Small workshops and packing rooms build, sort and pack heavy goods on pallets. People stoop to the lowest layer and reach up to the highest. They need a stationary electric-hydraulic scissor lift table that brings the load to a comfortable height, holds it there, and lowers it again.

The deck must carry two 1,200 x 800 mm pallets side by side. The table stands on a level concrete floor, which may be drilled. It works indoors at 5 to 40 °C, among dust and splashed water, and runs from a 230 V, 16 A single-phase outlet. It may move only while the operator holds a control, and it must comply with EN 1570-1. A failed hose must not drop the load. The load must still come down in a power cut. If the deck's edge meets a person or an object on any side, the descent must stop.

The maker is a steel fabricator with a small machine shop. It has no press shop or foundry, and can spend €10,000 on special tooling for the whole product.

| Target | Value |
|---|---|
| Yearly volume | 300 |
| Load, evenly spread | 2,000 kg |
| Overload without permanent set | 1.5 times the load |
| Half the load on a long edge | must not tip the table |
| Deck height, lowered | at most 350 mm |
| Deck height, raised | at least 950 mm |
| Full lift with full load | at most 30 s |
| Floor space, drive included | at most 2,050 x 1,350 mm |
| Mass | at most 550 kg |
| Life | 50,000 full-load lifts |
| Service access | deck blocked mechanically at 700 mm or higher, load on |
| Works cost | at most €2,500 |

# The design

**What the load asks for**

I rate the table at 2,268 kg (5,000 lb), or 22.25 kN, which leaves 13 % over the brief. The rams also lift about 250 kg of deck and frames, so they work against 24.7 kN. The hardest moment is lift-off, when the arms lie almost flat.

The deck is 1,829 x 1,219 mm. Two pallets cover 1,600 x 1,200 mm of it.

**One scissor, with the drive underneath**

A double scissor could use shorter arms, but it needs eight arms and about twice the joints. The cost aim rules it out, because a single pair of frames fits under this deck. With 1,570 mm between end pins, the arms rise from 8.6° to 40° and lift the deck from 305 to 1,080 mm.

A power pack beside the table would be simpler to reach. The pack is at least 260 mm wide and twice as long, though, which would take the plan to 1,479 mm across or 2,089 mm along, or more. Both are over the limit, so the pack goes inside the base. Its breather reaches 222 mm above the floor, and the deck's cross tubes stop at 250 mm on four posts. Tubes of 50 mm and a 5 mm plate make up the 305 mm.

**Getting the rams to push at lift-off**

The rams run from a low crossmember in the outer frame to ears on the inner frame. If the ears lay on the arm's centre line, the deck would rise 15.2 mm for each millimetre of ram travel at lift-off. Two 80 mm rams would then need 374 bar. With the ears 70 mm above that line the ratio is 6.08: 24.7 kN x 6.08 = 150 kN over 10,053 mm², or 149 bar. At every greater height the ratio is lower.

A single central ram would save parts, but it bends the crossmember at mid-span: 150 kN x 700 mm / 4 = 26 kNm. That is about 510 MPa in the 100 x 60 x 8 box, above the yield of S355. Two rams, each 105 mm from an arm, give 7.9 kNm and about 150 MPa. Twist and local loads raise this to an estimated 220 MPa.

The rams are single acting, since the load brings the deck down. The barrels are 95 mm outside; at the relief pressure of 175 bar the hoop stress is 17.5 x 80 / 15 = 93 MPa.

**Arms, pivots and overhung rollers**

All four arms share one outline, cut from 20 mm S355 plate and 125 mm deep. The outer arm is weakest across its 70.3 mm hub hole. An end load of 6.2 kN at 776 mm gives 112 MPa in bending, and the ram's 75 kN adds 68 MPa. At 1.5 times that 180 MPa the arm sees 270 MPa, which S235 would not stand.

Each centre pivot takes about one ram's thrust. Its dry bush, 50 mm in bore and 40 mm long, sees 37.5 MPa and needs no greasing.

The roller pins are carried on one side only. A 40 mm pad on each arm's roller end, cut from the same plate as the ram eyes, lengthens the pin's seat to 60 mm. The lower rollers run under lips with 3 mm of play, and the upper ones in channels with 4 mm, so an edge load cannot lift the deck off them.

**A light deck, and its price**

The deck is 5 mm plate with folded skirts, on two 50 x 50 x 5 girders and a grid of 50 x 30 tubes. Plate of 10 mm would need less framing, but it adds 87 kg against some 15 kg saved in tubes, and brings the table close to its mass limit. The thin plate has a cost: the full load on four feet of 50 x 50 mm at mid-panel would bring it to an estimated 240 MPa, its yield point. The rating is therefore for spread loads.

**Oil, speed and current**

A pump of 1.6 cm³ per turn at 2,800 rpm gives 4.5 l/min. The lift takes 1.59 l, hence 21 s, or about 23 s with slip. At the relief setting the oil takes 1.3 kW, roughly 1.6 kW at the shaft. A 1.5 kW motor would be overloaded, so I take 2.2 kW.

A check valve and a closed lowering valve hold the load. A knob opens the lowering valve by hand, but in a power cut it can't yet be worked safely from outside. A regulator limits the return to 4 l/min. A burst valve sits at each ram.

**Stopping for a person, and for service**

An aluminium bar hangs round all four sides on spring-loaded corners, with 12 mm of travel. Four switches in series cut the 24 V lowering valve after about 4 mm. The deck descends at up to 40 mm/s, so the valve has about 0.2 s to close before the bar reaches its stop.

For service, two loose pins drop through guides behind the lower rollers and block the deck at 801 mm. Each takes 23.5 kN. Over a span of about 60 mm that means 470 MPa, so they are 42CrMo4.

They meet the lower rollers 49 mm outside the arms and so lever the roller pins in their seats. At the inner end of a 40 mm seat, the 9 mm walls beside the pin would be pulled at 305 MPa, and the bore's edge would yield. The 60 mm seat brings this down to 150 MPa, under half the yield point of S355.

**How the shop makes it**

At 300 a year, without presses or castings, the frames are laser-cut plate and sawn stock sections, MIG welded. Welding pulls holes out of line. Lugs and ears are therefore bored 0.2 mm over and welded on a mandrel, and the arms' bush seats and pin holes are reamed after welding. The deck and tank are folded, with an inside radius of one plate thickness.

The pivot, hinge, roller and ram pins are turned, hardened and ground. The valve block is milled from aluminium. Special tooling goes only where it replaces much handwork: an extrusion die for the trip rail and a mould for its 1,200 corners a year.

Motor, pump, cartridges, seals, bushes, switches, pendant, enclosure, hose and fasteners are bought.

**Order of assembly**

1. Weld and coat the base, both frames and the deck, then press in the bushes.
2. Pin the inner frame to the base, lower the outer frame over it and fit the centre pins.
3. Slide the lower rollers under the lips. Their pins enter through holes in the side rims.
4. Pin in the rams, then bolt down the pack and control box.
5. Slide the deck onto the upper rollers and pin its hinges.
6. Hang the trip bar, fill, bleed, load test and set the limit switch.

Four eyebolts through the lowered deck into the posts serve for transport.

**Check against the brief**

- **Load:** met by calculation, 149 bar at lift-off with 2,268 kg. The relief setting of 175 bar leaves 26 bar for friction and pipe losses.
- **Overload:** to be tested. The arms reach 270 MPa at 1.5 times my rating, the cross members an estimated 330 MPa of 355. The relief valve keeps the rams from lifting this load off the posts, so it must be set on the raised deck.
- **Tipping:** met by calculation, with anchors. Without them, half my rated load on a long edge gives 1.94 kNm against 1.99 kNm from the table's weight. That leaves almost no margin, so four M12 anchors are required. The two on the far side stand 820 mm from the tipping edge, and each kN of their pull adds 0.82 kNm. The roller lips are to be tested in this case.
- **Heights:** met, 305 and 1,080 mm.
- **Lift time:** met by calculation, about 23 s.
- **Floor space and pallets:** met, 1,829 x 1,219 mm.
- **Mass:** estimated at 467 kg; to be weighed.
- **Life:** to be tested. The cross members' welds are the limit, at an estimated 80,000 full lifts.
- **Service block:** the height is met, 801 mm. With full load on, the lower roller-pin seats reach 150 MPa by calculation, under half their yield point. Strength is to be tested with the load on.
- **Supply and hose failure:** provided for; motor starting and the burst valves are to be tested.
- **Hold-to-run:** to be tested. The table comes with a 24 V pendant, IP65, whose up and down buttons spring back when let go; its fourth core serves a latching stop button. The control box also has a socket for a foot switch with two sprung pedals, which is an extra. The model shows only the two sockets.
- **Power cut:** missed. The lowering valve's knob lies about 400 mm in from the deck's end, so a safe way to work it from outside, which closes the valve when let go, must be added and tested before release. The trip switches can't close a valve that is held open by hand. What opens the valve, how that passes the control box, and where its handle can sit so that the operator sees every edge of the deck have still to be worked out. The model lacks this control.
- **Edge stop, 5 to 40 °C, dust and splash, EN 1570-1:** to be tested.
- **Works cost and tooling:** not costed. Parts and hours must be added up against €2,500, and the die and mould priced against €10,000, before release. The single scissor, common arm outline, stock sections and single-acting rams serve both limits.

design.py (build123d, millimetres) builds the pieces and their assembly, and ends with product, the parts list, where each made piece names the folder of its shop programs. Its other words: bodies: what moves as one, the first standing still; joins: how the copies of a body hold; joints: a tree, each at 0 in the pose drawn; after: joints that move first; holds_by: the pair that keeps a setting, or hand, or load; stops: copies that meet at the end of a range; loops: pins that close a linkage; followers: pushed along until they touch; springs: their two ends; cables: drawn only; order: each copy with the way it comes from, and how far; show: about six seconds of the product at work; comes_out: pulls right out; along: threaded on before the wire is fixed; carries: the load of its use; yearly: how many are made in a year; spec: the ratings, loads, sizes and flows of such a product; turn: leaves its place by turning. Part 1 of 3:

FILE: design.py
"""Electric-hydraulic scissor lift table, 2268 kg, raised to 940 mm."""
from functools import cache
from math import asin, atan2, copysign, cos, degrees, dist, hypot, pi, radians, sin, tan
from build123d import *


# Base
BASE_W, BASE_L, FLOOR_T = 870, 1690, 6
RIM_H, LIP_W, RIM_T, END_T = 60, 30, 5, 6
WINDOW_W, WINDOW_L, WINDOW_Y, WINDOW_R = 600, 570, 270, 50
NOTCH_X, NOTCH_W, NOTCH_Z, NOTCH_R = 130, 80, 33, 6
POST, POST_WALL, POST_X, POST_TOP, POST_CAP_T = 30, 3, 281, 250, 12
EYEBOLT_D, EYEBOLT_SHANK, EYEBOLT_OUT = 12, 75, 48
# Moved to the guides at the rear, the service pins block the rollers; the rims' welds stop short of their holes.
SERVICE_X, SERVICE_Y, SERVICE_D, SERVICE_OUT, SERVICE_GROOVE = 419, 645, 20, 26, (18.4, 4, 6)
SERVICE_PLAY, SERVICE_TIP, SERVICE_GUIDE = 0.3, (16, 5.5, 1.5), (28, 15)  # diameter, length, chamfer
ANCHOR_X, ANCHOR_Y, ANCHOR_D = 385, 818, 14  # for the M12 floor anchors that a load on the deck's edge needs
FLOOR_L = BASE_L - 2 * END_T
RIM_TOP = FLOOR_T + RIM_H
POST_Y = (FLOOR_L - POST) / 2
POST_L = POST_TOP - POST_CAP_T - FLOOR_T

# Deck
DECK_W, DECK_L, SKIRT_H, DECK_T, DECK_BEND = 1219, 1829, 60, 5, 5
HEIGHT = 940
TOP_HEIGHT, END_HEIGHT = 1080, 1110  # the limit switch opens; the pistons meet the glands
GIRDER_W, GIRDER_H, GIRDER_WALL, GIRDER_L = 50, 50, 5, 1805
OUTRIGGER_Y, STRINGER_X, BOND_Y = 300, 135, 730
RIB_W, RIB_H, RIB_WALL = 30, 50, 3
TRACK_H, TRACK_W, TRACK_T, TRACK_L = 70, 50, 7, 440
EYEBOLT_HOLE = 16  # the eyebolts pass through the closed deck for transport
CORNER_GAP = 0.5  # the skirt's slits and bend reliefs are welded shut and dressed round; like all beads, these are not drawn

# Scissor
ARM_L, ARM_DEPTH, ARM_T, ARM_END_R, ARM_TAPER = 1570, 125, 20, 24, 260
INNER_X, SPACER_L, PLAY = 305, 25, 1
HINGE_Y, LUG_T, LUG_TOE = -780, 12, 85
HINGE_BUSH, ROLLER_BUSH = (25, 28, 20), (30, 34, 40)  # bore, outside, length
PIVOT_BUSH, EYE_BUSH = (50, 55, 40), (40, 44, 40)  # ISO 3547
ROLLER_D, ROLLER_W, ROLLER_EDGE, ROLLER_GAP = 52, 54, 2, 5  # the tread clears the rim's weld and the track's root radius
ROLLER_RECESS, ROLLER_HEAD = (40, 5), (38, 4)  # the pin's head lies in the roller
PAD_T, PAD_HEEL = 40, 36  # a pad on each arm's end lengthens the seat of the overhung roller pin
HINGE_WASHER = (44, 25, 4)  # keeps the arm clear of the lug's weld
RUNNING_FIT = 0.05
BEAM_W, BEAM_H, BEAM_WALL, BEAM_U = 120, 60, 8, -25
MEMBER_W, MEMBER_H, MEMBER_WALL, MEMBER_U = 100, 60, 8, 680
EAR_T, EAR_R, EAR_LAND, EAR_GAP, EAR_U, EAR_V = 20, 38, 12, 80, 135, 70
FOOT_U, MANDREL_PLAY = 590, 0.2  # lugs and ears are reamed loose, then welded on a mandrel
EAR_BORE, LUG_BORE = EYE_BUSH[0] + MANDREL_PLAY, HINGE_BUSH[0] + MANDREL_PLAY
KEEPER_T, KEEPER_W, KEEPER_REACH, KEEPER_SCREW, PIN_FLATS, PIN_END = 4, 32, 32, 8, 20, 5
FLATS_Z, PIN_RELIEF = (-KEEPER_T - 0.3, 0.2), 2
KEEPER_TURN = 225  # on the ears the keeper points at the beam
BOSS_D, SPIGOT_D, BOSS_BEVEL = 80, 70, 7  # bosses and hubs pass through the arms and are welded at both ends
SPIGOT_HOLE = SPIGOT_D + 0.3
BOSS_SCREW, DIMPLE, EAR_SOLE = 8, 5, 50  # a set screw in the arm ear enters a dimple in the pivot pin
PIVOT_CAP_D, PIVOT_CAP_T, PIVOT_SCREW = 70, 6, 12
CONDUIT_D, CONDUIT_WALL, CONDUIT_L, CONDUIT_U, CONDUIT_V = 16, 1.5, 430, -570, 44
EARTH_AT = (-565, -44)
HALF = ARM_L / 2
OUTER_X = INNER_X + ARM_T + SPACER_L
OUTSIDE_X = OUTER_X + ARM_T
GIRDER_X = INNER_X + ARM_T + PLAY + ROLLER_W + ROLLER_GAP + TRACK_T
EAR_X = INNER_X - 2 * EAR_T - EAR_GAP
CYLINDER_X = (EAR_X + INNER_X) / 2
HINGE_L = ARM_T + SPACER_L + HINGE_WASHER[2] + 2 * (PLAY + LUG_T)
BASE_LUG_X, DECK_LUG_X = INNER_X - HINGE_WASHER[2] - PLAY - LUG_T, INNER_X + ARM_T - PLAY - LUG_T
BEAM_L = 2 * (INNER_X - EAR_T)
PAD_REACH, ROLLER_SEAT = HALF - MEMBER_U - MEMBER_W / 2, PAD_T + ARM_T
HUB_L = (PIVOT_BUSH[2] - ARM_T) / 2
BOSS_L = SPACER_L - PLAY - HUB_L
PIVOT_BOSS = (BOSS_L, ARM_T + EAR_T, PIVOT_BUSH[0], BOSS_BEVEL)  # collar, spigot, bore, bevel
PIVOT_HUB = (HUB_L, ARM_T + HUB_L, PIVOT_BUSH[1], 1)
PIVOT_PIN_L = OUTSIDE_X + HUB_L - BEAM_L / 2
STRINGER_L = POST_Y - RIB_W
AXLE_Z = FLOOR_T + ROLLER_D / 2
AXLE_DROP = DECK_T + TRACK_T + ROLLER_D / 2
CLOSED_HEIGHT = POST_TOP + RIB_H + DECK_T


def arm_angle(height):
    return degrees(asin((height - AXLE_DROP - AXLE_Z) / ARM_L))


def cylinder_length(height):
    opening = radians(2 * arm_angle(height)) + atan2(EAR_V, EAR_U)
    return hypot(FOOT_U - hypot(EAR_U, EAR_V) * cos(opening), hypot(EAR_U, EAR_V) * sin(opening))


def roller_y(height):
    return HINGE_Y + ARM_L * cos(radians(arm_angle(height)))


# Cylinders, single acting; lengths run from the foot pin
BORE, BARREL_D, ROD_D = 80, 95, 40
EYE_R, EYE_W, EYE_NECK_W, FOOT_NECK, ROD_NECK = 35, 40, 48, 48, 68
COLLAR_L, ROD_THREAD, ROD_PITCH, ROD_STUD, PISTON_STUD = 32, 24, 2, 24, 30
EYE_SCREW, EYE_SCREW_L, EYE_SCREW_AT = 6, 16, 12  # locks the eye on the rod
SEAL_LEAD_IN = (1.5, 4)
CAP_L, CAP_SPIGOT, CAP_BEVEL, PORT_FLAT, PORT_FLAT_W, PILOT_D = 40, 6, 3, 45, 28, 79.8
BARREL_L, GLAND_L, GLAND_HEAD, GLAND_THREAD, GLAND_THREAD_L = 280, 50, 10, 84, 28
THREAD_RELIEF, BARREL_RECESS, VENT_THREAD = 5, 36, (10, 1)
PISTON_L, SEAL_H, SEAL_W, BAND_T, BAND_GAP = 50, 7.8, 5, 1.5, 0.5  # on the guide bands, metal stays this gap from metal
SEAL_GAP = 0.25  # behind the piston's seal the gap is closer, so that the pressure cannot force the seal into it
PISTON_D, PISTON_NOSE, GLAND_BORE = BORE - 2 * SEAL_GAP, BORE - 2 * BAND_GAP, ROD_D + 2 * BAND_GAP
# Grooves (root diameter, from, to)
PISTON_SEAL, PISTON_BAND = (BORE - 2 * SEAL_W, -40, -32), (BORE - 2 * BAND_T, -24, -9)
ROD_BAND, ROD_SEAL, WIPER, WIPER_MOUTH = (ROD_D + 2 * BAND_T, -42, -17), (ROD_D + 2 * SEAL_W, -10, -2), (48, 4, 8), 44
PORT, PORT_PITCH, BANJO_H, WASHER_T = 14, 1.5, 16, 1.5  # ISO 9974 ports M14 x 1.5
PIPE_D, PIPE_WALL, PIPE_SEAT, TEE_SEAT = 10, 2, 22, 12  # ISO 8434-1 cutting rings
BARREL_Z = FOOT_NECK + CAP_L
PORT_Z = FOOT_NECK + CAP_L / 2
ROD_L = round(cylinder_length(END_HEIGHT) - ROD_NECK - COLLAR_L - (BARREL_Z + BARREL_L - GLAND_L), 1)
PIPE_L = CYLINDER_X - PIPE_SEAT - TEE_SEAT

# Turned rings (outside, bore, length, chamfer) and pins (diameter, length)
HINGE_SPACER = (45, HINGE_BUSH[0] + 0.5, SPACER_L, 1)
EYE_SPACER = (55, EYE_BUSH[0] + 0.5, (EAR_GAP - EYE_W) / 2 - PLAY, 1)
ROD_COLLAR = (EYE_NECK_W, ROD_THREAD + 0.5, COLLAR_L, 1.5)
HINGE_PIN, CYLINDER_PIN = (HINGE_BUSH[0], HINGE_L + 2), (EYE_BUSH[0], INNER_X - EAR_X - PLAY)
ROLLER_PIN = (ROLLER_BUSH[0], ROLLER_SEAT + 1.5 * PLAY + ROLLER_W - ROLLER_RECESS[1])

# Trip bar; sizes run inward from the deck's edge and up from the bar's foot
TRIP_DROP, TRIP_TRAVEL = 85, 12
RAIL_SETBACK, RAIL_H, RAIL_WALL, RAIL_LIP, RAIL_W = 8, 60, 2, 11, 31
CORNER, CORNER_H, CORNER_WALL, CORNER_LUG, CORNER_DRAFT = 32, 30, 2.5, 10, 1
CORNER_BOSS_D, CORNER_RIB_T, CORNER_RIB_SPREAD, RAIL_SCREW = 8, 2.2, 35, 3.5
HANGER_AT, HANGER_D, HANGER_SHOULDER, HANGER_SCREW = 20, 20, (8, 30), 6  # ISO 7379
SPRING_D, SPRING_WIRE, SPRING_FREE = 16, 1, 36
SWITCH_W, SWITCH_H, SWITCH_T, SWITCH_HOLES, SWITCH_HOLE_AT = 30, 40, 16, 18, 30
PLUNGER_D, PLUNGER_OUT, PLUNGER_TRAVEL, TRIP_GAP, TRIP_INSET = 7, 13, 12, 1.5, 26.5
RAIL_END_L, RAIL_SIDE_L = DECK_W - 2 * CORNER, DECK_L - 2 * CORNER
SPRING_L = HANGER_SHOULDER[1] - CORNER_WALL
GUIDE_L = SPRING_L - TRIP_TRAVEL
CORNER_LUGS = [(CORNER + CORNER_LUG, HANGER_AT), (HANGER_AT, CORNER + CORNER_LUG)]
OUTRIGGER_L = GIRDER_L / 2 - (DECK_L - DECK_W) / 2 - GIRDER_X - GIRDER_W  # ends as near the rail as the girders do
HANGER_L = TRIP_DROP - DECK_T - CORNER_H - SPRING_L
TRIP_SWITCH_Y = DECK_L / 2 - TRIP_INSET
TRIP_SWITCH_DROP = TRIP_DROP - RAIL_LIP - TRIP_GAP - PLUNGER_OUT

# Upper limit switch: under the rim's lip, with a rod lever that the roller lifts
LIMIT_W, LIMIT_L, LIMIT_H, LIMIT_NOSE, LIMIT_HOLES, LIMIT_Z = 20, 80, 30, 10, (-20, -55), 26
LEVER_D, LEVER_L, LEVER_OUT, LEVER_REST, LEVER_OPENS, LEVER_SWING = 4, 80, 10, 15, 15, 70  # the lever clamps on its shaft at any angle
LEVER_TRIP = radians(LEVER_REST + LEVER_OPENS)
LIMIT_X = BASE_W / 2 - RIM_T - LIMIT_W
LIMIT_Y = round(roller_y(TOP_HEIGHT) - ((ROLLER_D + LEVER_D) / 2 + (AXLE_Z - LIMIT_Z) * cos(LEVER_TRIP)) / sin(LEVER_TRIP))

# Power pack; the block's origin is on the motor's axis, z toward the motor
PACK_X, PACK_Y, PACK_Z = -70, -528, 105
PLATE_T, PLATE_X, PLATE_Y = 5, (-172, 55), (-795, -260)
PLATE_SCREWS = [(x, y) for y in (-760, -465) for x in (-163, 45)]
BLOCK_W, BLOCK_T, BLOCK_BOLT_X = 130, 55, 45
MOTOR_D, MOTOR_L, MOTOR_FLANGE, MOTOR_SPIGOT, MOTOR_PCD = 174, 283, 140, 95, 115  # spigot and bolt circle of FT115, bolted from the motor's side
COWL_L, GRILLE_D, GRILLE_PITCH = 90, 128, 8
PUMP_W, PUMP_L, PUMP_SPIGOT, PUMP_SCREW_Y, SPIGOT_DEPTH = 70, 66, 32, 26, 4
GALLERY_Y, PUMP_PORT_X, OUTLET_X, LOWERING_Y, RELIEF_RETURN_Y = 26, -24, 40, 10, 46
LINK_X, LINK_PLUG, FLOW_Y, RETURN_X = 23, (10, 1), -25, 43  # the lowering oil returns below the tank's lowest level
CHECK_DEPTH, RELIEF_DEPTH, LOWERING_DEPTH, CAVITY = 46, 24, 28, 16
NOSE, NOSE_L, NOSE_RING, NOSE_RING_AT, NOSE_LEAD_IN = 10, 8, (7, 1.5, 2.1, 1.2), 5, 12
TANK_RING, SPIGOT_RING = (114, 3, 4, 2.3), (34, 2, 2.7, 1.5)  # bore, cord, groove width and depth
PUMP_INLET, SUCTION_DROP, STRAINER_D = (0, -8), 40, 44  # the strainer passes through the tank's neck
NECK_D, NECK_WALL, NECK_L, FLANGE_T, FLANGE_BOLTS = 120, 5, 20, 5, 110
TANK_W, TANK_L, TANK_H, TANK_T = 260, 200, 158, 2  # holds 6 l of ISO VG 32 oil, of which the rams take 1.6
TANK_GAP, DIPSTICK_L = 2, 135  # the tank hangs on its flange, clear of the plate
DRAIN_D, DRAIN_L, DRAIN_Z, DRAIN_HOLE = 24, 12, 18, 16
FILLER_D, FILLER_H, FILLER_THREAD, FILLER_Y = 34, 16, 24, 10
NECK_BORE, FILLER_HOLE = NECK_D - 2 * NECK_WALL, FILLER_THREAD + 2
PLATE_TOP = FLOOR_T + PLATE_T
BLOCK_FOOT = PACK_Z - PLATE_TOP
NECK_Z = BLOCK_FOOT - TANK_GAP
BLOCK_BOLTS = [(PACK_X + s * BLOCK_BOLT_X, PACK_Y + BLOCK_T / 2) for s in (-1, 1)]

# Control box, a stock enclosure; x runs along the table, y up, z from the back toward the lid
BOX_L, BOX_H, BOX_DEPTH, LID_DEPTH, BOX_T, BOX_BEVEL = 200, 120, 60, 15, 3, 3
BOX_X, BOX_Y = 93, -655
BRACKET_T, BRACKET_W, BRACKET_FOOT = 3, 77, (-140, 125)
BRACKET_SCREWS = [(19, -120), (62, -120), (67, 115)]  # from the box's back and middle
PENDANT_SOCKET, FOOT_SOCKET, MAINS_ENTRY = (19, 36, 24), (-11, 18, 16), (-33, 40, 16)  # y, z, hole
# trip bar, motor, valve, limit switch, earth lead, fuse
REAR_ENTRIES = [(28, 46, 12), (0, 46, 16), (28, 22, 12), (-28, 22, 12), (0, 22, 12), (-28, 46, 12)]
BOX_POST_AT, TONGUE_H, GASKET_H, GASKET_GROOVE = 6, 1.5, 2, 3
GEAR_PLATE, GEAR_T, GEAR_Z, GEAR_BOSS = (172, 108), 1.5, 7, (76, 36)
BOARD_W, BOARD_H, BOARD_T, BOARD_X, BOARD_HOLES, BOARD_STANDOFF = 60, 100, 1.6, -52, (50, 90), 8
TERMINALS = {"J1": (24, 24), "J5": (24, 12), "J4": (24, 0), "J6": (24, -12), "J3": (24, -24), "J2": (-24, 5)}
TERMINAL_PITCH = 3.5
GEAR_X, GEAR_Y, CONTACTOR, TRANSFORMER = 22, 27, (58, 45, 57, 70), (64, 50, 54, 76)  # length, width, height, holes
EARTH_BAR_X, EARTH_BAR, EARTH_PITCH = 71, (9, 58, 6.5, 50), 7
FLOOR_BOND, CORD_CLIP = (150, -505), (60, -816)
BOX_POSTS = [(i * (BOX_L / 2 - BOX_POST_AT), j * (BOX_H / 2 - BOX_POST_AT)) for i in (-1, 1) for j in (-1, 1)]
GEAR_BOSSES = [(i * GEAR_BOSS[0], j * GEAR_BOSS[1]) for i in (-1, 1) for j in (-1, 1)]
BOARD_POSTS = [(BOARD_X + i * BOARD_HOLES[0] / 2, j * BOARD_HOLES[1] / 2) for i in (-1, 1) for j in (-1, 1)]
GEAR_NUTS = [(GEAR_X + s * unit[3] / 2, y) for y, unit in ((-GEAR_Y, CONTACTOR), (GEAR_Y, TRANSFORMER)) for s in (-1, 1)]
BAR_NUTS = [(EARTH_BAR_X, s * EARTH_BAR[3] / 2) for s in (-1, 1)]
EARTH_WAYS = [(n - 2.5) * EARTH_PITCH for n in range(6)]
GEAR_TOP = GEAR_Z + GEAR_T
BOX_RISE = 2 * BRACKET_T + BOX_H / 2
BRACKET_BOLTS = [(BOX_X + x, BOX_Y + y) for x, y in BRACKET_SCREWS]

DRILL_POINT = 0.18  # of the diameter, at 140 degrees
COARSE = {4: 0.7, 5: 0.8, 6: 1, 8: 1.25, 10: 1.5, 12: 1.75}
UP, DOWN = (Align.CENTER, Align.CENTER, Align.MIN), (Align.CENTER, Align.CENTER, Align.MAX)
X, Y, Z, _X, _Y, _Z = (1, 0, 0), (0, 1, 0), (0, 0, 1), (-1, 0, 0), (0, -1, 0), (0, 0, -1)
SIDES = (-1, 1)


def plain(at, along, d, depth):
    return {"at": at, "along": along, "d": d, "depth": depth}


def tapped(at, along, d, length, pitch=None, depth=None):
    pitch = pitch or COARSE[d]
    return {**plain(at, along, round(d - pitch, 2), depth or length + 2 * pitch), "tap": d, "tap_depth": length, "pitch": pitch}


def cavity(at, along, depth, reach):
    """For a cartridge: its thread, a lead-in for the ring on its nose, and the reamed bore in which that seals."""
    hole = tapped(at, along, CAVITY, 14, PORT_PITCH, depth)
    return [{**hole, "lead_in": depth + DRILL_POINT * (hole["d"] - NOSE_LEAD_IN)}, {**plain(at, along, NOSE, reach), "ream": True}]


def rim_holes(hand):
    """For the service pins, and one through which the roller's pin goes in"""
    return [*(plain((BASE_W / 2 - SERVICE_X, s * SERVICE_Y, 0), Z, SERVICE_D, RIM_T + 2) for s in SIDES),
            plain((0, hand * round(roller_y(HEIGHT)), RIM_TOP - AXLE_Z), X, ROLLER_RECESS[0], RIM_T + 2)]


# Drilled holes, in each piece's own coordinates
FLOOR_HOLES = [tapped((*at, FLOOR_T), _Z, d, FLOOR_T + 2) for places, d in ((PLATE_SCREWS + BRACKET_BOLTS, 5), ([FLOOR_BOND, CORD_CLIP], 4))
               for at in places]
RIM_HOLES = rim_holes(-1)
SWITCH_RIM_HOLES = [*rim_holes(1), *(tapped((0, LIMIT_Y + y, RIM_TOP - LIMIT_Z), X, 4, RIM_T + 2) for y in LIMIT_HOLES)]
GUIDE_HOLES = [plain((0, 0, SERVICE_GUIDE[1]), _Z, SERVICE_D, SERVICE_GUIDE[1] + 2)]
POST_CAP_HOLES = [tapped((0, 0, POST_CAP_T), _Z, EYEBOLT_D, POST_CAP_T + 4)]
LUG_HOLES = [plain((0, 0, LUG_T / 2), _Z, LUG_BORE, LUG_T + 2), tapped((KEEPER_REACH, 0, LUG_T / 2), _Z, KEEPER_SCREW, LUG_T + 3)]
ARM_BORES = [(-HALF, HINGE_BUSH[1]), (HALF, ROLLER_BUSH[0])]
PAD_HOLES = [tapped((KEEPER_REACH, 0, PAD_T / 2), _Z, KEEPER_SCREW, 12)]
OUTER_HOLES = [tapped((*EARTH_AT, ARM_T / 2), _Z, 6, ARM_T + 2)]
BOSS_HOLES = [plain((SPIGOT_D / 2, 0, -ARM_T - EAR_T / 2), _X, BOSS_SCREW + 0.5, (SPIGOT_D - PIVOT_BUSH[0]) / 2 + 2)]
ARM_EAR_HOLES = [tapped((-EAR_U, -EAR_V - EAR_SOLE, 0), Y, BOSS_SCREW, EAR_SOLE - SPIGOT_D / 2 + 3)]
EAR_HOLES = [tapped((KEEPER_REACH * cos(radians(KEEPER_TURN)), KEEPER_REACH * sin(radians(KEEPER_TURN)), EAR_T / 2), _Z, KEEPER_SCREW, EAR_T + 3)]
FOOT_LUG_HOLES = [tapped((-KEEPER_REACH, 0, EAR_T / 2), _Z, KEEPER_SCREW, EAR_T + 3)]
MEMBER_HOLES = [plain((0, -MEMBER_H / 2, 0), Y, 5, MEMBER_WALL + 2)]  # vent
PIVOT_PIN_HOLES = [tapped((0, 0, PIVOT_PIN_L), _Z, PIVOT_SCREW, 22),
                   plain((PIVOT_BUSH[0] / 2, 0, EAR_T / 2 - PLAY), _X, BOSS_SCREW + 0.5, DIMPLE)]
SWITCH_HOLE_Z = GIRDER_H / 2 + DECK_T - TRIP_SWITCH_DROP + SWITCH_HOLE_AT
GIRDER_HOLES = [*(tapped((-GIRDER_W / 2, end * TRIP_SWITCH_Y + s * SWITCH_HOLES / 2, SWITCH_HOLE_Z), X, 4, GIRDER_WALL + 2)
                  for end in SIDES for s in SIDES),
                tapped((GIRDER_W / 2, BOND_Y, 0), _X, 4, GIRDER_WALL + 2)]
REST_HOLES = [plain((0, RIB_H / 2, s * POST_X), _Y, EYEBOLT_HOLE, RIB_H + 2) for s in SIDES]

RIB_HOLES = [plain((0, -RIB_H / 2, 0), Y, 5, RIB_WALL + 2)]  # vent
HANGER_HOLES = [tapped((0, 0, 0), Z, HANGER_SCREW, 14)]
CAP_HOLES = [tapped((0, PORT_FLAT, CAP_L / 2), _Y, PORT, 15, PORT_PITCH), plain((0, PORT_FLAT, CAP_L / 2), _Y, 6, PORT_FLAT),
             plain((0, 0, CAP_L + CAP_SPIGOT), _Z, 8, CAP_SPIGOT + CAP_L / 2 + 4)]
VENT = (0, -BARREL_D / 2, BARREL_L - GLAND_L - 3)  # the rod side breathes downward through a filter

BARREL_HOLES = [tapped(VENT, Y, VENT_THREAD[0], 11, VENT_THREAD[1])]
GLAND_HOLES = [plain((s * 35, 0, GLAND_HEAD), _Z, 6, 6) for s in SIDES]  # for a pin spanner
PISTON_HOLES = [tapped((0, 0, 0), _Z, ROD_THREAD, PISTON_STUD + 4, ROD_PITCH)]
SPANNER_HOLES = [plain((s * 25, 0, -PISTON_L), Z, 6, 6) for s in SIDES]  # in the piston
FILLER_HOLES = [tapped((0, 0, FILLER_H), _Z, FILLER_THREAD, FILLER_H + 3, PORT_PITCH)]
DRAIN_HOLES = [tapped((0, 0, DRAIN_L), _Z, PORT, DRAIN_L + 3, PORT_PITCH)]
ROD_EYE_HOLES = [tapped((0, -ROD_NECK, 0), Y, ROD_THREAD, ROD_STUD + 4, ROD_PITCH)]
EYE_SCREW_HOLES = [tapped((-ROD_THREAD / 2 - EYE_SCREW_L, EYE_SCREW_AT - ROD_NECK, 0), X, EYE_SCREW, EYE_SCREW_L + 3)]
BRACKET_HOLES = [plain((0, x, BOX_RISE + y), _X, 4.5, BRACKET_T + 2) for x, y in BOX_POSTS]
BOX_HOLES = [*(plain((-BOX_L / 2, y, z), X, d + 0.3, BOX_T) for y, z, d in (PENDANT_SOCKET, FOOT_SOCKET, MAINS_ENTRY)),
             *(plain((BOX_L / 2, y, z), _X, d + 0.3, BOX_T) for y, z, d in REAR_ENTRIES)]
BOX_INSERTS = [*(plain((*at, z), along, 4, 12) for at in BOX_POSTS for z, along in ((0, Z), (BOX_DEPTH, _Z))),
               *(plain((*at, GEAR_Z), _Z, 4, 5.5) for at in GEAR_BOSSES)]
MOTOR_BOLTS = [(MOTOR_PCD / 2 * cos(radians(a)), MOTOR_PCD / 2 * sin(radians(a))) for a in range(45, 360, 90)]
TANK_BOLTS = [(i * FLANGE_BOLTS / 2, j * FLANGE_BOLTS / 2) for i in SIDES for j in SIDES]
MID, EDGE = -BLOCK_T / 2, BLOCK_W / 2
BLOCK_HOLES = [
    *(tapped((x, y, 0), _Z, 8, 15) for x, y in MOTOR_BOLTS),
    *(tapped((x, y, -BLOCK_T), Z, 6, 14, depth=BLOCK_T + 2) for x, y in TANK_BOLTS),
    *(tapped((0, s * PUMP_SCREW_Y, -BLOCK_T), Z, 8, 16) for s in SIDES),
    *(tapped((s * BLOCK_BOLT_X, -BLOCK_FOOT, MID), Y, 10, 19) for s in SIDES),
    # pump, check valve, gallery, outlet
    plain((PUMP_PORT_X, GALLERY_Y, -BLOCK_T), Z, 6, -MID),
    *cavity((-EDGE, GALLERY_Y, MID), X, CHECK_DEPTH, CHECK_DEPTH + 12),
    plain((-EDGE, GALLERY_Y, MID), X, 9, EDGE + OUTLET_X + 1),
    tapped((OUTLET_X, EDGE, MID), _Y, PORT, 15, PORT_PITCH),
    plain((OUTLET_X, EDGE, MID), _Y, 6, EDGE - LOWERING_Y),
    # relief valve and its return
    *cavity((PUMP_PORT_X, EDGE, MID), _Y, RELIEF_DEPTH, EDGE - GALLERY_Y),
    plain((PUMP_PORT_X, RELIEF_RETURN_Y, -BLOCK_T), Z, 4, -MID),
    # lowering valve, the plugged link from its nose to that of the flow control, and the return
    *(hole for y in (LOWERING_Y, FLOW_Y) for hole in cavity((EDGE, y, MID), _X, LOWERING_DEPTH, EDGE - LINK_X + 1)),
    tapped((LINK_X, -BLOCK_FOOT, MID), Y, LINK_PLUG[0], 11, LINK_PLUG[1], BLOCK_FOOT + LOWERING_Y),
    plain((RETURN_X, FLOW_Y, -BLOCK_T), Z, 5, -MID)]
LEAD_IN_L = NOSE_LEAD_IN / 2 / tan(radians(30))


def rail_holes(length):
    return [plain((HANGER_AT, RAIL_LIP, s * (length / 2 - CORNER_LUG)), _Y, RAIL_SCREW + 0.7, RAIL_WALL + 2) for s in SIDES]


def facing(at, along):
    return Plane(at, z_dir=along).location


def drill(holes, pointed=False):
    """Cuts the holes from the part that is being built."""
    for hole in holes:
        with Locations(facing(hole["at"], hole["along"])):
            Cylinder(hole["d"] / 2, hole["depth"], align=UP, mode=Mode.SUBTRACT)
            if pointed:
                with Locations((0, 0, hole["depth"])):
                    Cone(hole["d"] / 2, 0, DRILL_POINT * hole["d"], align=UP, mode=Mode.SUBTRACT)
            if "lead_in" in hole:
                with Locations((0, 0, hole["lead_in"])):
                    Cone(NOSE_LEAD_IN / 2, 0, LEAD_IN_L, align=UP, mode=Mode.SUBTRACT)
            if "tap" in hole:
                Cylinder(hole["tap"] / 2, hole["tap_depth"], align=UP, mode=Mode.SUBTRACT)


@cache
def turned(*half_section):
    with BuildPart() as part:
        with BuildSketch(Plane.XZ):
            Polygon(*half_section, align=None)
        revolve(axis=Axis.Z)
    return part.part


@cache
def sleeve(outside, bore, length, edge=0):
    with BuildPart() as part:
        Cylinder(outside / 2, length, align=UP)
        Hole(bore / 2)
        if edge:
            chamfer(part.edges().filter_by(GeomType.CIRCLE), edge)
    return part.part


def box_section(w, h, wall, length, holes=()):
    with BuildPart() as tube:
        with BuildSketch():
            RectangleRounded(w, h, 1.5 * wall)
            RectangleRounded(w - 2 * wall, h - 2 * wall, 0.5 * wall, mode=Mode.SUBTRACT)
        extrude(amount=length / 2, both=True)
        drill(holes)
    return tube.part


def grooves(d, *sizes):
    """The points of a half section that runs upward at the diameter d, through these grooves."""
    return [point for root, z0, z1 in sizes for point in ((d / 2, z0), (root / 2, z0), (root / 2, z1), (d / 2, z1))]


def tangent(centre, radius, point, hand):
    """Where a line from the point touches the circle."""
    turn = atan2(point[1] - centre[1], point[0] - centre[0]) + hand * (radians(90) - asin(radius / dist(centre, point)))
    return centre[0] + radius * cos(turn), centre[1] + radius * sin(turn)


# ---- Base

def make_floor():
    with BuildPart() as floor:
        with BuildSketch():
            Rectangle(BASE_W, FLOOR_L)
            with Locations((0, WINDOW_Y)):
                RectangleRounded(WINDOW_W, WINDOW_L, WINDOW_R, mode=Mode.SUBTRACT)
            with GridLocations(2 * SERVICE_X, 2 * SERVICE_Y, 2, 2):
                Circle(SERVICE_TIP[0] / 2 + 0.5, mode=Mode.SUBTRACT)
            with GridLocations(2 * ANCHOR_X, 2 * ANCHOR_Y, 2, 2):
                Circle(ANCHOR_D / 2, mode=Mode.SUBTRACT)
            with Locations(*BLOCK_BOLTS):
                Circle(11, mode=Mode.SUBTRACT)  # room for the heads under the valve block
        extrude(amount=FLOOR_T)
        drill(FLOOR_HOLES)
    return floor.part


def long_rim(holes):
    with BuildPart() as rim:
        with BuildSketch(Plane.XZ):
            Polygon((0, 0), (LIP_W, 0), (LIP_W, RIM_T), (RIM_T, RIM_T), (RIM_T, RIM_H), (0, RIM_H), align=None)
        extrude(amount=FLOOR_L / 2, both=True)
        drill(holes)
    return rim.part


def make_side_rim():
    return long_rim(RIM_HOLES)


def make_switch_rim():
    return long_rim(SWITCH_RIM_HOLES)


def make_pin_guide():
    return sleeve(SERVICE_GUIDE[0], SERVICE_D, SERVICE_GUIDE[1])


def make_end_rim(notched=False):
    with BuildPart() as rim:
        with BuildSketch() as outline:
            Rectangle(BASE_W, RIM_TOP, align=UP[1:])
            if notched:
                with Locations((NOTCH_X, NOTCH_Z)):
                    Rectangle(NOTCH_W, RIM_TOP, align=UP[1:], mode=Mode.SUBTRACT)
                fillet(outline.vertices().filter_by(lambda v: abs(v.X) < BASE_W / 2 - 1), NOTCH_R)
            fillet(outline.vertices().filter_by(lambda v: abs(v.X) > BASE_W / 2 - 1), 2)
        extrude(amount=END_T)
    return rim.part


def make_front_rim():
    return make_end_rim(notched=True)


def make_post():
    return box_section(POST, POST, POST_WALL, POST_L)


@cache
def make_post_cap():
    with BuildPart() as cap:
        with BuildSketch():
            RectangleRounded(POST, POST, 1.5 * POST_WALL)
        extrude(amount=POST_CAP_T)
        drill(POST_CAP_HOLES)
    return cap.part


@cache
def hinge_lug(height, heel=ARM_END_R):
    toe = (LUG_TOE, 8 - height)
    with BuildPart() as lug:
        with BuildSketch():
            Circle(ARM_END_R)
            Polygon((-heel, 0), (-heel, -height), (LUG_TOE, -height), toe, tangent((0, 0), ARM_END_R, toe, 1), align=None)
        extrude(amount=LUG_T / 2, both=True)
        drill(LUG_HOLES)
    return lug.part


def make_base_lug():
    return hinge_lug(AXLE_Z - FLOOR_T)


def make_service_pin():
    """It stands on its shoulder, with its tip in the floor."""
    d, top = SERVICE_D - SERVICE_PLAY, RIM_H + SERVICE_OUT
    (tip, length, edge), (root, near, far) = SERVICE_TIP, SERVICE_GROOVE
    return turned((0, -length), (tip / 2 - edge, -length), (tip / 2, edge - length), (tip / 2, 0), (d / 2, 0),
                  *grooves(d, (root, top - far, top - near)), (d / 2, top - 1), (d / 2 - 1, top), (0, top))


# ---- Scissor

def scissor_arm(holes=()):
    knee = (HALF - ARM_TAPER, ARM_DEPTH / 2)
    x, y = tangent((HALF, 0), ARM_END_R, knee, -1)
    with BuildPart() as arm:
        with BuildSketch():
            with BuildLine():
                Polyline((-x, y), (-knee[0], knee[1]), knee, (x, y))
                mirror(about=Plane.XZ)
                for s in SIDES:
                    ThreePointArc((s * x, y), (s * (HALF + ARM_END_R), 0), (s * x, -y))
            make_face()
            for u, d in (*ARM_BORES, (0, SPIGOT_HOLE)):
                with Locations((u, 0)):
                    Circle(d / 2, mode=Mode.SUBTRACT)
        extrude(amount=ARM_T / 2, both=True)
        drill(holes)
    return arm.part


def make_inner_arm():
    return scissor_arm()


def make_outer_arm():
    return scissor_arm(OUTER_HOLES)


@cache
def make_roller_pad():
    """Lies on the inside of an arm's end and carries the keeper; on the outer arms its heel meets the low member."""
    heel = (PAD_REACH, PAD_HEEL / 2)
    x, y = tangent((0, 0), ARM_END_R, heel, 1)
    with BuildPart() as pad:
        with BuildSketch():
            Circle(ARM_END_R)
            Polygon((x, y), (x, -y), (heel[0], -heel[1]), heel, align=None)
            Circle(ROLLER_BUSH[0] / 2, mode=Mode.SUBTRACT)
        extrude(amount=PAD_T / 2, both=True)
        drill(PAD_HOLES)
    return pad.part


def make_beam():
    return box_section(BEAM_W, BEAM_H, BEAM_WALL, BEAM_L)


def make_low_member():
    return box_section(MEMBER_W, MEMBER_H, MEMBER_WALL, 2 * OUTER_X, MEMBER_HOLES)


@cache
def make_ear():
    u, v = BEAM_U - EAR_U, -EAR_V
    jaw = BEAM_H / 2 + EAR_LAND
    toe, heel = (u - BEAM_W / 2 + 2 * BEAM_WALL, v + jaw), (u + BEAM_W / 2 + EAR_LAND, v - jaw)
    with BuildPart() as ear:
        with BuildSketch():
            Circle(EAR_R)
            Polygon((0, 0), tangent((0, 0), EAR_R, toe, -1), toe, (toe[0], v), (u, v), (u, v - jaw), heel,
                    tangent((0, 0), EAR_R, heel, 1), align=None)
            Circle(EAR_BORE / 2, mode=Mode.SUBTRACT)
            with Locations((u, v - 0.3)):  # the ear straddles the beam
                RectangleRounded(BEAM_W + 0.6, BEAM_H + 0.6, 1.5 * BEAM_WALL, mode=Mode.SUBTRACT)
        extrude(amount=EAR_T / 2, both=True)
        drill(EAR_HOLES)
    return ear.part


@cache
def make_arm_ear():
    """Lies on the inner arm, doubles it round the pivot boss and takes the beam's end."""
    u, v = BEAM_U - EAR_U, -EAR_V
    toe, heel = (u - BEAM_W / 2 - EAR_LAND, v + BEAM_H / 2 + EAR_LAND), (u + BEAM_W / 2 + EAR_LAND, v - EAR_SOLE)
    with BuildPart() as ear:
        with BuildSketch():
            Circle(EAR_R)
            Polygon((0, 0), tangent((0, 0), EAR_R, toe, -1), toe, (toe[0], heel[1]), heel, tangent((0, 0), EAR_R, heel, 1), align=None)
            Circle(EAR_BORE / 2, mode=Mode.SUBTRACT)
            with Locations((-EAR_U, -EAR_V)):
                Circle(SPIGOT_HOLE / 2, mode=Mode.SUBTRACT)
        extrude(amount=EAR_T / 2, both=True)
        drill(ARM_EAR_HOLES)
    return ear.part


@cache
def make_foot_lug():
    heel = MEMBER_U - MEMBER_W / 2 - FOOT_U
    with BuildPart() as lug:
        with BuildSketch() as outline:
            with Locations((heel, 0)):
                Rectangle(heel + KEEPER_REACH + 12, MEMBER_H + 6, align=(Align.MAX, Align.CENTER))
            fillet(outline.vertices().group_by(Axis.X)[0], 25)
            Circle(EAR_BORE / 2, mode=Mode.SUBTRACT)
        extrude(amount=EAR_T / 2, both=True)
        drill(FOOT_LUG_HOLES)
    return lug.part


def make_conduit():
    return sleeve(CONDUIT_D, CONDUIT_D - 2 * CONDUIT_WALL, CONDUIT_L)


def pivot_sleeve(collar, reach, bore, bevel):
    r, s = bore / 2, SPIGOT_D / 2
    return turned((r + 1, -reach), (s - bevel, -reach), (s, bevel - reach), (s, 0), (BOSS_D / 2, 0), (BOSS_D / 2, collar),
                  (r + 1, collar), (r, collar - 1), (r, 1 - reach))


def make_pivot_boss():
    with BuildPart() as boss:
        add(pivot_sleeve(*PIVOT_BOSS))
        drill(BOSS_HOLES)
    return boss.part


def make_pivot_hub():
    return pivot_sleeve(*PIVOT_HUB)


def make_pivot_pin():
    r = (PIVOT_BUSH[0] - RUNNING_FIT) / 2
    with BuildPart() as pin:
        add(turned((0, 0), (r - 1.5, 0), (r, 1.5), (r, PIVOT_PIN_L), (0, PIVOT_PIN_L)))
        drill(PIVOT_PIN_HOLES)
    return pin.part


def make_pivot_cap():
    return sleeve(PIVOT_CAP_D, PIVOT_SCREW + 1.5, PIVOT_CAP_T)


def make_hinge_spacer():
    return sleeve(*HINGE_SPACER)


def make_eye_spacer():
    return sleeve(*EYE_SPACER)


def make_roller():
    r, bore, c, (recess, depth) = ROLLER_D / 2, ROLLER_BUSH[1] / 2, ROLLER_EDGE, ROLLER_RECESS
    return turned((bore, 0), (r - c, 0), (r, c), (r, ROLLER_W - c), (r - c, ROLLER_W), (recess / 2, ROLLER_W),
                  (recess / 2, ROLLER_W - depth), (bore + 0.5, ROLLER_W - depth), (bore, ROLLER_W - depth - 1))


@cache
def kept_pin(d, length, head=None):
    """A pin with two flats for its keeper; z = 0 is the face that the keeper lies on."""
    r, (z0, z1) = (d - RUNNING_FIT) / 2, FLATS_Z
    start, end = z0 - PIN_END, [(r, length - 1.5), (r - 1.5, length), (0, length)]
    if head:
        rim, top = head[0] / 2, length + head[1]
        end = [*grooves(2 * r, (d - 1, length - PIN_RELIEF, length))[:3], (rim, length), (rim, top - 1), (rim - 1, top), (0, top)]
    with BuildPart() as pin:
        add(turned((0, start), (r - 1, start), (r, start + 1), *end))
        with Locations((0, 0, z0)), GridLocations(1, PIN_FLATS + d, 1, 2):
            Box(d, d, z1 - z0, align=UP, mode=Mode.SUBTRACT)
    return pin.part


def make_hinge_pin():
    return kept_pin(*HINGE_PIN)


def make_roller_pin():
    return kept_pin(*ROLLER_PIN, ROLLER_HEAD)


def make_cylinder_pin():
    return kept_pin(*CYLINDER_PIN)


@cache
def make_keeper():
    with BuildPart() as keeper:
        with BuildSketch():
            RectangleRounded(KEEPER_REACH + 10, KEEPER_W, 2, align=(Align.MIN, Align.CENTER))
            RectangleRounded(EYE_BUSH[0] + 2, PIN_FLATS + 0.3, 2, mode=Mode.SUBTRACT)
            with Locations((KEEPER_REACH, 0)):
                Circle(KEEPER_SCREW / 2 + 0.5, mode=Mode.SUBTRACT)
        extrude(amount=-KEEPER_T)
    return keeper.part

# ---- Cylinders

def cylinder_eye(neck, holes=()):
    heel = (EYE_NECK_W / 2, -neck)
    x, y = tangent((0, 0), EYE_R, heel, 1)
    with BuildPart() as eye:
        with BuildSketch():
            Circle(EYE_R)
            Polygon((-x, y), (-heel[0], -neck), heel, (x, y), align=None)
            Circle(EYE_BUSH[1] / 2, mode=Mode.SUBTRACT)
        extrude(amount=EYE_W / 2, both=True)
        drill(holes)
    return eye.part


def make_foot_eye():
    return cylinder_eye(FOOT_NECK)


def make_rod_eye():
    return cylinder_eye(ROD_NECK, ROD_EYE_HOLES + EYE_SCREW_HOLES)

def make_cylinder_cap():
    r, c, spigot, top = BARREL_D / 2, CAP_BEVEL, PILOT_D / 2, CAP_L + CAP_SPIGOT
    with BuildPart() as cap:
        add(turned((0, 0), (r - c, 0), (r, c), (r, CAP_L - c), (r - c, CAP_L), (spigot, CAP_L), (spigot, top), (0, top)))
        with Locations((0, PORT_FLAT + 5, CAP_L / 2)):
            Box(BARREL_D, 10, PORT_FLAT_W, mode=Mode.SUBTRACT)
        drill(CAP_HOLES)
    return cap.part


def make_barrel():
    r, t, start = BORE / 2, GLAND_THREAD / 2, BARREL_L - BARREL_RECESS
    with BuildPart() as barrel:
        add(turned((r, 0), (BARREL_D / 2, 0), (BARREL_D / 2, BARREL_L), (t, BARREL_L), (t, start), (r, start - 6)))
        drill(BARREL_HOLES)
    return barrel.part


def make_gland():
    pilot, t, r = PILOT_D / 2, GLAND_THREAD / 2, BARREL_D / 2
    with BuildPart() as gland:
        add(turned((GLAND_BORE / 2, -GLAND_L), (pilot, -GLAND_L), (pilot, -GLAND_THREAD_L), (t, 2 - GLAND_THREAD_L),
                   (t, -THREAD_RELIEF), (pilot, -THREAD_RELIEF), (pilot, 0), (r, 0), (r, GLAND_HEAD - 2), (r - 2, GLAND_HEAD),
                   (WIPER_MOUTH / 2, GLAND_HEAD), (WIPER_MOUTH / 2, WIPER[2]), *grooves(GLAND_BORE, ROD_BAND, ROD_SEAL, WIPER)[-2::-1]))
        drill(GLAND_HOLES)
    return gland.part


def make_piston():
    r, nose = PISTON_D / 2, PISTON_NOSE / 2
    with BuildPart() as piston:
        add(turned((0, -PISTON_L), (nose - 1, -PISTON_L), (nose, 1 - PISTON_L), (nose, PISTON_SEAL[1]),
                   *grooves(PISTON_D, PISTON_SEAL, PISTON_BAND)[1:], (r, -1), (r - 1, 0), (0, 0)))
        drill(PISTON_HOLES + SPANNER_HOLES)
    return piston.part


def make_rod():
    r, t, end = ROD_D / 2 - RUNNING_FIT, ROD_THREAD / 2, ROD_L + COLLAR_L + ROD_STUD
    neck, (bevel, lead) = t - 1.5, SEAL_LEAD_IN
    return turned((0, -PISTON_STUD), (neck, -PISTON_STUD), (t, 1.5 - PISTON_STUD), (t, -THREAD_RELIEF), (neck, -THREAD_RELIEF), (neck, 0),
                  (r - bevel, 0), (r, lead), (r, ROD_L - lead), (r - bevel, ROD_L),
                  (neck, ROD_L), (neck, ROD_L + THREAD_RELIEF), (t, ROD_L + THREAD_RELIEF), (t, end - 1.5), (neck, end), (0, end))


def make_rod_collar():
    return sleeve(*ROD_COLLAR)


def make_branch_pipe():
    return sleeve(PIPE_D, PIPE_D - 2 * PIPE_WALL, PIPE_L)


# ---- Deck and trip bar

def make_deck():
    """Plate with four folded skirts; those at the ends lap over the long ones."""
    outer, side = DECK_BEND + DECK_T, DECK_L - 2 * (DECK_T + CORNER_GAP)
    with BuildPart() as deck:
        for plane, span, length, skirt in ((Plane.XZ, DECK_W, DECK_L, side), (Plane.YZ, DECK_L, DECK_W, DECK_W)):
            with BuildSketch(plane) as section:
                Rectangle(span, SKIRT_H, align=UP[1:])
                fillet(section.vertices().group_by(Axis.Y)[0], outer)
                with Locations((0, DECK_T)):
                    RectangleRounded(span - 2 * DECK_T, 2 * SKIRT_H, DECK_BEND, align=UP[1:], mode=Mode.SUBTRACT)
            extrude(amount=length / 2 - outer, both=True)
            with BuildSketch(plane), Locations((0, outer)), GridLocations(span - DECK_T, 1, 2, 1):
                Rectangle(DECK_T, SKIRT_H - outer, align=UP[1:])
            extrude(amount=skirt / 2, both=True)
        with GridLocations(2 * POST_X, 2 * POST_Y, 2, 2):
            Hole(EYEBOLT_HOLE / 2)
    return deck.part


def make_girder():
    with BuildPart() as girder:
        add(box_section(GIRDER_W, GIRDER_H, GIRDER_WALL, GIRDER_L), rotation=(90, 0, 0))
        drill(GIRDER_HOLES)
    return girder.part


def make_rest_tube():
    return box_section(RIB_W, RIB_H, RIB_WALL, 2 * GIRDER_X, REST_HOLES)


def make_cross_rib():
    return box_section(RIB_W, RIB_H, RIB_WALL, 2 * GIRDER_X, RIB_HOLES)


def make_stringer():
    return box_section(RIB_W, RIB_H, RIB_WALL, STRINGER_L, RIB_HOLES)


def make_outrigger():
    return box_section(RIB_W, RIB_H, RIB_WALL, OUTRIGGER_L)


def make_track():
    with BuildPart() as track:
        with BuildSketch():
            Rectangle(TRACK_H, TRACK_W, align=UP[1:])
            with Locations((0, TRACK_T)):
                Rectangle(TRACK_H - 2 * TRACK_T, TRACK_W, align=UP[1:], mode=Mode.SUBTRACT)
        extrude(amount=TRACK_L / 2, both=True)
    return track.part


def make_deck_lug():
    return hinge_lug(AXLE_DROP - DECK_T, heel=HINGE_Y + POST_Y - RIB_W / 2)


def make_hanger():
    with BuildPart() as hanger:
        Cylinder(HANGER_D / 2, HANGER_L, align=UP)
        drill(HANGER_HOLES)
    return hanger.part


RAIL_SECTION = [(0.5, 0), (2.5, 0), (RAIL_SETBACK + RAIL_WALL, RAIL_LIP - RAIL_WALL), (RAIL_W, RAIL_LIP - RAIL_WALL), (RAIL_W, RAIL_LIP),
                (RAIL_SETBACK + RAIL_WALL, RAIL_LIP), (RAIL_SETBACK + RAIL_WALL, RAIL_H), (RAIL_SETBACK, RAIL_H), (RAIL_SETBACK, RAIL_LIP), (0.5, 2)]


def trip_rail(length):
    with BuildPart() as rail:
        with BuildSketch():
            Polygon(*RAIL_SECTION, align=None)
        extrude(amount=length / 2, both=True)
        drill(rail_holes(length))
    return rail.part


def make_end_rail():
    return trip_rail(RAIL_END_L)


def make_side_rail():
    return trip_rail(RAIL_SIDE_L)


def corner_body(wall):
    """The flared tower of a trip corner, drawn in by wall."""
    with BuildPart() as body:
        for z, near in ((0, 0.3), (2, 0.5), (RAIL_LIP, RAIL_SETBACK), (CORNER_H - wall, RAIL_SETBACK + 0.4)):
            far = CORNER - wall - z * sin(radians(CORNER_DRAFT))
            with BuildSketch(Plane.XY.offset(z)), Locations((near + wall, near + wall)):
                Rectangle(far - near - wall, far - near - wall, align=(Align.MIN, Align.MIN))
        loft(ruled=True)
    return body.part


def corner_hollows():
    with BuildPart() as hollows:
        add(corner_body(CORNER_WALL))
        with Locations((HANGER_AT, HANGER_AT, CORNER_H - CORNER_WALL)):
            Cone(5.1, 4.8, GUIDE_L + CORNER_WALL, align=UP)
        with Locations(*CORNER_LUGS):
            Cone(1.45, 1.35, RAIL_LIP - RAIL_WALL, align=UP)
    return hollows.part


@cache
def make_trip_corner():
    with BuildPart() as corner:
        add(corner_body(0))
        with BuildSketch():
            for lug, turn in zip(CORNER_LUGS, (0, 90)):
                with Locations(Location((*lug, 0), turn)):
                    Circle(CORNER_BOSS_D / 2)
                    with Locations(Rot(0, 0, CORNER_RIB_SPREAD), Rot(0, 0, -CORNER_RIB_SPREAD)):
                        Rectangle((CORNER_LUG + 1.5) / cos(radians(CORNER_RIB_SPREAD)), CORNER_RIB_T, align=(Align.MAX, Align.CENTER))
        extrude(amount=RAIL_LIP - RAIL_WALL, taper=CORNER_DRAFT)
        with Locations((HANGER_AT, HANGER_AT, CORNER_H)):
            Cone(6.7, 6.4, GUIDE_L, align=UP)  # guides the spring and ends the travel
        add(corner_hollows(), mode=Mode.SUBTRACT)
    return corner.part


def make_trip_spring():
    return sleeve(SPRING_D, SPRING_D - 2 * SPRING_WIRE, SPRING_L)


# ---- Power pack

def make_pack_plate():
    (x0, x1), (y0, y1) = PLATE_X, PLATE_Y
    with BuildPart() as plate:
        with BuildSketch():
            with Locations((x0, y0)):
                RectangleRounded(x1 - x0, y1 - y0, 5, align=(Align.MIN, Align.MIN))
            with Locations(*PLATE_SCREWS):
                Circle(3, mode=Mode.SUBTRACT)
            with Locations(*BLOCK_BOLTS):
                Circle(5.5, mode=Mode.SUBTRACT)
        extrude(amount=PLATE_T)
    return plate.part


def make_valve_block():
    with BuildPart() as block:
        with Locations((0, -BLOCK_FOOT, 0)):
            Box(BLOCK_W, BLOCK_FOOT + EDGE, BLOCK_T, align=(Align.CENTER, Align.MIN, Align.MAX))
        CounterBoreHole(PUMP_SPIGOT / 2, MOTOR_SPIGOT / 2, SPIGOT_DEPTH, depth=BLOCK_T)
        for bore, _, width, depth in (TANK_RING, SPIGOT_RING):
            with BuildSketch(Plane.XY.offset(-BLOCK_T)):
                Circle(bore / 2 + width)
                Circle(bore / 2, mode=Mode.SUBTRACT)
            extrude(amount=depth, mode=Mode.SUBTRACT)
        drill(BLOCK_HOLES, pointed=True)
    return block.part


def make_tank_shell():
    with BuildPart() as shell:
        with BuildSketch(Plane.YZ) as section:
            with Locations((0, TANK_T)):
                Rectangle(TANK_L, TANK_H - TANK_T, align=UP[1:])
            fillet(section.vertices().group_by(Axis.Y)[-1], 2 * TANK_T)
            with Locations((0, TANK_H - TANK_T)):
                RectangleRounded(TANK_L - 2 * TANK_T, 2 * TANK_H, TANK_T, align=DOWN[1:], mode=Mode.SUBTRACT)
        extrude(amount=TANK_W / 2, both=True)
        drill([plain((0, -TANK_L / 2, NECK_Z), Y, NECK_BORE, TANK_T), plain((0, FILLER_Y, TANK_H), _Z, FILLER_HOLE, TANK_T),
               plain((0, TANK_L / 2, DRAIN_Z), _Y, DRAIN_HOLE, TANK_T)])
    return shell.part


def make_tank_side():
    with BuildPart() as side:
        with BuildSketch() as outline:
            Rectangle(TANK_L - 2 * TANK_T - 0.2, TANK_H - 2 * TANK_T - 0.1, align=UP[1:])
            fillet(outline.vertices().group_by(Axis.Y)[-1], TANK_T)
        extrude(amount=TANK_T / 2, both=True)
    return side.part


def make_tank_bottom():
    with BuildPart() as bottom:
        Box(TANK_W, TANK_L, TANK_T, align=UP)
    return bottom.part


def make_tank_neck():
    return sleeve(NECK_D, NECK_BORE, NECK_L)


def make_tank_flange():
    with BuildPart() as flange:
        with BuildSketch():
            RectangleRounded(BLOCK_W, BLOCK_W, 5)
            Circle(NECK_BORE / 2, mode=Mode.SUBTRACT)
            with Locations(*TANK_BOLTS):
                Circle(3.3, mode=Mode.SUBTRACT)
        extrude(amount=FLANGE_T)
    return flange.part


def make_filler_socket():
    return sleeve(FILLER_D, FILLER_THREAD, FILLER_H)


def make_drain_socket():
    return sleeve(DRAIN_D, PORT, DRAIN_L)


# ---- Control box

def bracket_foot():
    t, (near, far) = BRACKET_T, BRACKET_FOOT
    with BuildSketch() as foot:
        with Locations((3 * t, near)):
            RectangleRounded(BRACKET_W - 3 * t, far - near, 5, align=(Align.MIN, Align.MIN))
        with Locations((t, 0)):
            Rectangle(BRACKET_W - t, BOX_L, align=(Align.MIN, Align.CENTER))
        with Locations(*BRACKET_SCREWS):
            Circle(3, mode=Mode.SUBTRACT)
    return foot.sketch


def make_box_bracket():
    t, top = BRACKET_T, BOX_RISE + BOX_H / 2
    with BuildPart() as bracket:
        with BuildSketch(Plane.XZ) as upright:
            Polygon((-t, 0), (2 * t, 0), (2 * t, t), (0, t), (0, top), (-t, top), align=None)
            for corner, radius in (((-t, 0), 2 * t), ((0, t), t)):
                fillet(upright.vertices().sort_by_distance(corner)[0], radius)
        extrude(amount=BOX_L / 2, both=True)
        extrude(bracket_foot(), amount=t)
        drill(BRACKET_HOLES)
    return bracket.part


def make_gear_plate():
    with BuildPart() as plate:
        with BuildSketch():
            RectangleRounded(*GEAR_PLATE, 3)
            for places, d in ((BOARD_POSTS, 4.2), (GEAR_NUTS + BAR_NUTS, 5.4), (GEAR_BOSSES, 4.5)):
                with Locations(*places):
                    Circle(d / 2, mode=Mode.SUBTRACT)
        extrude(amount=GEAR_T)
    return plate.part


def make_relay_board():
    with BuildPart() as board:
        Box(BOARD_W, BOARD_H, BOARD_T, align=UP)
        with GridLocations(*BOARD_HOLES, 2, 2):
            Hole(1.6)
    return board.part


# ---- Bought parts

def hexagon(flats, height, z=0):
    with BuildSketch(Plane.XY.offset(z)) as outline:
        RegularPolygon(flats / 2, 6, major_radius=False)
    extrude(outline.sketch, amount=height)


@cache
def screw(d, length, head, height, key=0):
    """A socket screw, or without a key a hexagon bolt; the shank points to -z."""
    with BuildPart() as part:
        if key:
            Cylinder(head / 2, height, align=UP)
            fillet(part.edges().group_by(Axis.Z)[-1], min(0.7 * height, (head - 1.2 * key) / 2 - 0.2) if height < d else 0.1 * d)
            with BuildSketch(Plane.XY.offset(height)):
                RegularPolygon(key / 2, 6, major_radius=False)
            extrude(amount=-0.55 * height, mode=Mode.SUBTRACT)
        else:
            hexagon(head, height)
        Cylinder(d / 2, length, align=DOWN)
    return part.part


@cache
def nut(d, flats, height):
    with BuildPart() as part:
        hexagon(flats, height)
        Hole(d / 2)
    return part.part


def bush(size):
    return sleeve(size[1], size[0], size[2])
